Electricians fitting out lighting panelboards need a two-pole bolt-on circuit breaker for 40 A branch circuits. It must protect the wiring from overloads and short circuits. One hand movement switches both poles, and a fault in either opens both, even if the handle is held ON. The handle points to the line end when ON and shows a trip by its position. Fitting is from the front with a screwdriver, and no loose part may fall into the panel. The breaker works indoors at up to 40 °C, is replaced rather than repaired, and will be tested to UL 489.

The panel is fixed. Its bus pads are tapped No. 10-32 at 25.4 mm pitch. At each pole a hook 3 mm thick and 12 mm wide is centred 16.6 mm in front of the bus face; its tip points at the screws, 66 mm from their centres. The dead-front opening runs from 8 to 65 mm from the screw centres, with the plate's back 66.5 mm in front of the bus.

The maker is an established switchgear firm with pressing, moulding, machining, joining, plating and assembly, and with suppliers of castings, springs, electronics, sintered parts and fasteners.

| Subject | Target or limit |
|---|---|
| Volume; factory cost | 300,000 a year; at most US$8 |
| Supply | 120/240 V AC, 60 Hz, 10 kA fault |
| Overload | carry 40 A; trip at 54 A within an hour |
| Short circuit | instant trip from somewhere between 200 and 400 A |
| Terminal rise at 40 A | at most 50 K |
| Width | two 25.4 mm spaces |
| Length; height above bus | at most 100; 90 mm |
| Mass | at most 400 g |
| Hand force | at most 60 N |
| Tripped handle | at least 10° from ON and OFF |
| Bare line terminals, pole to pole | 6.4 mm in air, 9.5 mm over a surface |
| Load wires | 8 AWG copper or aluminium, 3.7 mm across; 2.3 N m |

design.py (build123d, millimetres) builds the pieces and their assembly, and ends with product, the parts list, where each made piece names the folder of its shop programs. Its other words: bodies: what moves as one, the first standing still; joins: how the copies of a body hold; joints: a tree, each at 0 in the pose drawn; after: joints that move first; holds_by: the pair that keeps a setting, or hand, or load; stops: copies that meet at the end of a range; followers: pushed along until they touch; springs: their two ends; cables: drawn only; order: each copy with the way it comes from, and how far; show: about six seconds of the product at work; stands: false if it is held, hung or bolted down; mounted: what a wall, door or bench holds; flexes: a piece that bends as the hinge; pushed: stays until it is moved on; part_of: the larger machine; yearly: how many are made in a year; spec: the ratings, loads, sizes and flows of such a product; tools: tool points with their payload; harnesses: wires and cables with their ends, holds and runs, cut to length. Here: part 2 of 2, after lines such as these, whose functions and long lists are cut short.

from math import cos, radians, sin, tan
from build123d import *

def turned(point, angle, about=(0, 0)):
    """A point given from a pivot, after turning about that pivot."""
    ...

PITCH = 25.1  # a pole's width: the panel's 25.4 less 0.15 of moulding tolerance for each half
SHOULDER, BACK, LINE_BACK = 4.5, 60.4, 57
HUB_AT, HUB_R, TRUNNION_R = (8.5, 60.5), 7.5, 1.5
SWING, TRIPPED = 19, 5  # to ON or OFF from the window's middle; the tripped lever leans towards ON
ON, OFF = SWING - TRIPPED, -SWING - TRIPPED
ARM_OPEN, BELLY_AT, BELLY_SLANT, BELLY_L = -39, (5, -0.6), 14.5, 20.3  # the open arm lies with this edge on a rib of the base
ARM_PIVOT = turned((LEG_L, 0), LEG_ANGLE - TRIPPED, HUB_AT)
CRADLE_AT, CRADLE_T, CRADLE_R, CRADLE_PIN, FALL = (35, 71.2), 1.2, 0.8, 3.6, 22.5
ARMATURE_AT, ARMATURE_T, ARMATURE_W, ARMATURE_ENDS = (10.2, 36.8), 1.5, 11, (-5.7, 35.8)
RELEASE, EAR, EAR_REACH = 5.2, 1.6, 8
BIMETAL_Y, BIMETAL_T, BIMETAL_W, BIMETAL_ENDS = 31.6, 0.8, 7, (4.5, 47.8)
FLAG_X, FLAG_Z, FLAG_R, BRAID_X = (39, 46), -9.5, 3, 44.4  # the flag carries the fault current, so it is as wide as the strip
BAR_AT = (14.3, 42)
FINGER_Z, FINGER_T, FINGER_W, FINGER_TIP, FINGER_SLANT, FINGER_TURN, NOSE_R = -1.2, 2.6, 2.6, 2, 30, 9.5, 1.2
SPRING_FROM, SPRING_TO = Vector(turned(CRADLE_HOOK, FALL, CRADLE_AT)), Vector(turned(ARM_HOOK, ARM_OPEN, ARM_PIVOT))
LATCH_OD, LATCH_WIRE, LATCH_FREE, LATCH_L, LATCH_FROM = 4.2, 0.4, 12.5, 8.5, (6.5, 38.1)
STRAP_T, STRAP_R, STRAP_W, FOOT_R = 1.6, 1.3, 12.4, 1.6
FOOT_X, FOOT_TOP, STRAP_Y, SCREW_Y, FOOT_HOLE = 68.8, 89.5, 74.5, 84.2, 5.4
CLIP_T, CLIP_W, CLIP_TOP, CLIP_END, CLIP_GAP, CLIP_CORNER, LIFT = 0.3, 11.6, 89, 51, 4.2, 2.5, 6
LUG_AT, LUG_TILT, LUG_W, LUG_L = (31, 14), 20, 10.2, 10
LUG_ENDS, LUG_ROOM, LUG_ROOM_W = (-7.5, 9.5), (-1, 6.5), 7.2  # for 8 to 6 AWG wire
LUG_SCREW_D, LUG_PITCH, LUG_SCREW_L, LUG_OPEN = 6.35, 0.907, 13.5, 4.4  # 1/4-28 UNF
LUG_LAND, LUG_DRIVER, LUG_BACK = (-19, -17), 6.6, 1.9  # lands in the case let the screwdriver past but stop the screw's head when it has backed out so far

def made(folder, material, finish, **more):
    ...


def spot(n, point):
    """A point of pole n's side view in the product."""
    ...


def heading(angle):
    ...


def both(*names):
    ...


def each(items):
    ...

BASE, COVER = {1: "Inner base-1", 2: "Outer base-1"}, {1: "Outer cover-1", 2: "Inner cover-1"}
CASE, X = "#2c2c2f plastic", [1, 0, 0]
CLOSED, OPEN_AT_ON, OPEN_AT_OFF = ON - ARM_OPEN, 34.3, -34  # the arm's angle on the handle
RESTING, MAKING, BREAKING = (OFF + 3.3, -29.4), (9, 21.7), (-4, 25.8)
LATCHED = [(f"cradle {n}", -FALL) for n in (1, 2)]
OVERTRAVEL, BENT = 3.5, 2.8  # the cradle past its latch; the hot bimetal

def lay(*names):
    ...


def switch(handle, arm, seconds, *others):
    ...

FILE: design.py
def pole_steps(n):
    return [
        {"group": f"trip unit {n}", "steps": [
            {"put": [f"Bimetal-{n}"]},
            {"put": [f"Magnet-{n}"], "from": [0, -1, 0], "travel": 40},
            {"put": [f"Load strap-{n}"], "from": [0, 0, -1], "travel": 15},
            {"put": [f"Armature-{n}"], "path": [[0, -3, 0.27], [0, 0, 12]]},
            {"put": [f"Lug-{n}"], "from": heading(LUG_TILT - 90), "travel": 15},
            {"put": [f"Lug screw-{n}"], "from": heading(LUG_TILT + 180), "travel": 10}]},
        {"group": f"line terminal {n}", "steps": [
            {"put": [f"Line strap-{n}"]},
            {"put": [f"Fixed contact-{n}"], "from": [0, 0, -1], "travel": 5},
            {"put": [f"Screw retainer-{n}"], "from": [0, 0, 1], "travel": 15},
            {"put": [f"Washer-{n}"], "from": [0, -1, 0], "travel": 5},
            {"put": [f"Line screw-{n}"], "from": [0, -1, 0], "travel": 10}]},
        {"group": f"arm {n}", "steps": [
            {"put": [f"Contact arm-{n}"]},
            {"put": [f"Moving contact-{n}"], "from": heading(ARM_OPEN + 90), "travel": 5},
            {"put": [f"Operating spring-{n}"], "from": heading(170), "travel": 25}]},  # its other hook goes into the cradle once the arm is seated
        {"group": f"handle {n}", "steps": [{"put": [f"Handle-{n}"]}, {"put": [f"Cradle-{n}"], "from": heading(FALL), "travel": 25}]},
        {"group": f"adjuster {n}", "steps": [{"put": [f"Calibration nut-{n}"]}, {"put": [f"Calibration screw-{n}"], "from": [0, 0, -1], "travel": 10}]},
        {"group": f"pole {n}", "steps": [
            {"put": [BASE[n]]}, lay(f"@line terminal {n}"), lay(f"@handle {n}"),
            {"put": [f"@arm {n}"], "path": [[6 * c for c in heading(-10)], [-30, 0, 0]]}, lay(f"Arc chute-{n}"),
            lay(f"@trip unit {n}"), lay(f"Trip lever-{n}"), lay(f"@adjuster {n}"), lay(f"Latch spring-{n}"), lay(COVER[n])]}]


product = {
    "name": "Two-pole bolt-on circuit breaker, 40 A",
    "yearly": 300000,
    "pieces": {
        "Outer base": made("outer_base", "BMC", CASE),
        "Inner base": made("inner_base", "BMC", CASE),
        "Outer cover": made("outer_cover", "BMC", CASE),
        "Inner cover": made("inner_cover", "BMC", CASE),
        "Rivet": made("rivet", "cold-heading steel C10C", "brass", set=True),  # yellow zinc
        "Handle": made("handle", "bakelite", "black plastic"),
        "Handle tie": made("handle_tie", "steel DC01", "blackened steel"),
        "Tie pin": {"bought": "slotted spring pin, light duty, ISO 13337 3 x 24", "material": "spring steel", "finish": "blackened steel"},
        "Contact arm": made("contact_arm", "copper ETP", "copper"),
        "Moving contact": made("contact", "tungsten-copper contact", "silver"),
        "Fixed contact": made("contact", "tungsten-copper contact", "silver"),
        "Cradle": made("cradle", "steel DC01", "blackened steel"),
        "Operating spring": made("operating_spring", "spring steel", "steel"),
        "Armature": made("armature", "steel DC01", "blackened steel"),
        "Latch spring": made("latch_spring", "spring steel", "steel"),
        "Bimetal": made("bimetal", "bimetal strip steel", "nickel"),
        "Magnet": made("magnet", "steel DC01", "nickel"),
        "Load strap": made("load_strap", "copper ETP", "tin"),
        "Calibration screw": {"bought": "ISO4026 M3x6"},
        "Calibration nut": {"bought": "ISO4032 M3"},
        "Lug": made("lug", "aluminium 6061-T6", "tin", threads=[{"male": False, "d": LUG_SCREW_D, "pitch": LUG_PITCH, "from": [LUG_ENDS[0], 0, 0], "to": [LUG_ROOM[0], 0, 0]}]),
        "Lug screw": made("lug_screw", "bolt steel 23MnB4", "brass", threads=[{"male": True, "d": LUG_SCREW_D, "pitch": LUG_PITCH, "from": [0, 0, -1], "to": [0, 0, -LUG_SCREW_L]}]),  # yellow zinc
        "Line strap": made("line_strap", "copper ETP", "tin"),
        "Screw retainer": made("screw_retainer", "stainless spring steel 301", "stainless steel", flexible=True),
        "Washer": {"bought": "conical spring washer No. 10, 5 x 9.5 x 0.9", "material": "spring steel", "finish": "zinc steel"},
        "Line screw": made("line_screw", "bolt steel 23MnB4", "zinc steel"),
        "Arc chute": made("arc_chute", "steel DC01", "nickel"),
        "Trip lever": made("trip_lever", "PBT-GF30 V0", "#d9d2bd plastic"),
        "Trip bar": made("trip_bar", "PBT-GF30 V0", "#d9d2bd plastic"),
    },
    "bodies": {
        "case": [*BASE.values(), *COVER.values()],
        "handles": [*both("Handle"), "Handle tie-1", "Tie pin-1"],
        "common trip": [*both("Trip lever"), "Trip bar-1"],
        **dict(each(lambda n: [
            (f"arm {n}", [f"Contact arm-{n}", f"Moving contact-{n}"]), (f"cradle {n}", [f"Cradle-{n}"]), (f"armature {n}", [f"Armature-{n}"]),
            (f"bimetal {n}", [f"Bimetal-{n}", f"Magnet-{n}"]), (f"lug screw {n}", [f"Lug screw-{n}"]), (f"retainer {n}", [f"Screw retainer-{n}", f"Washer-{n}", f"Line screw-{n}"])]))},
    "joins": [["Rivet-1", "Outer base-1", "stake"], ["Rivet-2", "Outer base-1", "stake"], *each(lambda n: [
        ["Tie pin-1", f"Handle-{n}", "press"],  # the pin is 3.3 across when free and is drawn as it sits
        [f"Moving contact-{n}", f"Contact arm-{n}", "solder"], [f"Fixed contact-{n}", f"Line strap-{n}", "solder"],
        [f"Load strap-{n}", f"Bimetal-{n}", "solder"],  # these three are silver-brazed between electrodes
        [f"Magnet-{n}", f"Bimetal-{n}", "weld"],
        [f"Load strap-{n}", BASE[n], "press"], ["Trip bar-1", f"Trip lever-{n}", "press"],
        [f"Calibration screw-{n}", f"Calibration nut-{n}", "glue"],  # sealed once the pole is set under current
        [f"Line screw-{n}", f"Screw retainer-{n}", "snap"]])],  # wound through the tongues, and free to turn into the bus strap
    "joints": [  # pivots and latch are greased
        {"name": "handle", "type": "hinge", "on": "case", "moves": "handles", "at": [0, *HUB_AT], "axis": [-1, 0, 0], "range": [OFF, ON]},
        {"name": "trip bar", "type": "hinge", "on": "case", "moves": "common trip", "at": [0, *BAR_AT], "axis": X, "range": [0, FINGER_TURN]},
        *each(lambda n: [
            # the arm reaches one end of this range with the handle OFF, the other with it ON
            {"name": f"arm {n}", "type": "hinge", "on": "handles", "moves": f"arm {n}", "at": spot(n, ARM_PIVOT), "axis": X, "range": [OPEN_AT_OFF, CLOSED], "after": {"handle": ON, f"cradle {n}": -FALL}},
            {"name": f"cradle {n}", "type": "hinge", "on": "case", "moves": f"cradle {n}", "at": spot(n, CRADLE_AT), "axis": X, "range": [-FALL - OVERTRAVEL, 0]},
            {"name": f"armature {n}", "type": "hinge", "on": "case", "moves": f"armature {n}", "at": spot(n, ARMATURE_AT), "axis": X, "range": [-0.5, RELEASE]},
            {"name": f"bimetal {n}", "type": "hinge", "on": "case", "moves": f"bimetal {n}", "at": spot(n, (12, BIMETAL_Y)), "axis": [-1, 0, 0], "range": [0, BENT], "flexes": f"Bimetal-{n}", "holds_by": "load"},
            {"name": f"lug screw {n}", "type": "screw", "on": "case", "moves": f"lug screw {n}", "at": spot(n, LUG_AT), "axis": heading(LUG_TILT), "pitch": LUG_PITCH, "range": [-360 * LUG_BACK / LUG_PITCH, 360 * LUG_OPEN / LUG_PITCH]},
            {"name": f"retainer {n}", "type": "slide", "on": "case", "moves": f"retainer {n}", "at": spot(n, (LINE_BACK, STRAP_Y + STRAP_T)), "axis": [0, -1, 0], "range": [0, LIFT]}])],
    "stops": [{"joint": "handle", "at": angle, "between": ["Handle-2", "Outer base-1"]} for angle in (OFF, ON)]
    + [{"joint": "trip bar", "at": FINGER_TURN, "between": ["Trip lever-2", "Outer base-1"]}]
    + each(lambda n: [{"joint": f"arm {n}", "at": CLOSED, "between": [f"Moving contact-{n}", f"Fixed contact-{n}"]}]),
    # The latch springs turn the trip bar back through the armatures, and either cradle strikes it
    "followers": [*each(lambda n: [
        {"joint": f"arm {n}", "between": [f"Contact arm-{n}", BASE[n]], "pushed": True},
        {"joint": f"cradle {n}", "between": [f"Cradle-{n}", f"Handle-{n}"], "toward": 1}]),
        {"joint": "trip bar", "between": ["Trip lever-1", "Cradle-1"], "toward": 1},
        *each(lambda n: [{"joint": f"armature {n}", "between": [f"Armature-{n}", f"Trip lever-{n}", f"Cradle-{n}", f"Bimetal-{n}"], "toward": 1}])],
    "springs": each(lambda n: [
        {"copy": f"Operating spring-{n}", "from": [f"cradle {n}", spot(n, SPRING_FROM)], "to": [f"arm {n}", spot(n, SPRING_TO)]},
        {"copy": f"Latch spring-{n}", "from": [f"armature {n}", spot(n, LATCH_FROM)], "to": ["case", spot(n, Vector(LATCH_FROM) + (0, LATCH_L))]}]),
    "harnesses": each(lambda n: [{
        "name": f"Braid {n}", "after": f"@trip unit {n}",
        "ends": {"arm": {"on": f"Contact arm-{n}", "by": "weld", "at": spot(n, (*turned((10, 4.5), ARM_OPEN, ARM_PIVOT), -7.6)), "out": heading(190)},
                 "bimetal": {"on": f"Bimetal-{n}", "by": "weld", "at": spot(n, (BRAID_X, BIMETAL_Y + BIMETAL_T, -8.2)), "out": [0, 0, 1]}},
        "runs": [["arm", 50, *[spot(n, (*p, -8.4)) for p in ((22, 51), (28, 46), (39, 46))], "bimetal"]],
        "cables": [{"kind": "bare copper braid 2.5 mm2", "d": 2, "finish": "copper", "from": "arm", "to": "bimetal", "amps": 40 / 3}] * 3}]),  # three ropes, welded on from the open side
    "order": [*each(pole_steps), {"put": ["@pole 2"]}, lay("Trip bar-1"), lay("@pole 1"),
              {"put": both("Rivet"), "from": [-1, 0, 0], "travel": 55},
              {"put": ["Handle tie-1"], "from": heading(180 - TRIPPED), "travel": 12}, {"put": ["Tie pin-1"], "from": X, "travel": 35}],
    "show": [switch(OFF, OPEN_AT_OFF, 1), switch(*RESTING, 0.2, *LATCHED),  # reset
             switch(*MAKING, 0.6, *LATCHED), switch(ON, CLOSED, 0.2, *LATCHED),  # on
             switch(*BREAKING, 0.6, *LATCHED), switch(*RESTING, 0.2, *LATCHED),  # off by hand
             switch(*MAKING, 0.6, *LATCHED), switch(ON, CLOSED, 0.2, *LATCHED),
             switch(ON, CLOSED, 1.2, *LATCHED, ("bimetal 1", BENT)),  # an overload in one pole trips both
             switch(ON, CLOSED, 0.2, *LATCHED, ("cradle 1", 0), ("arm 1", OPEN_AT_ON)),
             switch(ON, OPEN_AT_ON, 0.2, ("cradle 1", 0), ("cradle 2", 0)),
             switch(0, 0, 0.3), switch(0, 0, 0.6, ("bimetal 1", 0))],
    "spec": {"volts": 240, "amps": 40, "hz": 60, "ka": 10, "watts_lost": 6, "grams": 291, "size": [2 * PITCH, 85, FOOT_TOP],
             "mates": [*[[copy, "No. 10-32 bolt-on bus strap at 25.4"] for copy in both("Line strap")], *[[copy, "8 AWG wire"] for copy in both("Lug")],
                       *[[copy, "panel hook"] for copy in BASE.values()]],
             "swap": {"pull": [0, -1, 0], "grip": "Outer base-1", "release": "line screws", "live": False, "tools": True}},
    "stands": False, "mounted": both("Line strap"), "part_of": "lighting panelboard",  # the panel's hooks hold the load end as well
}
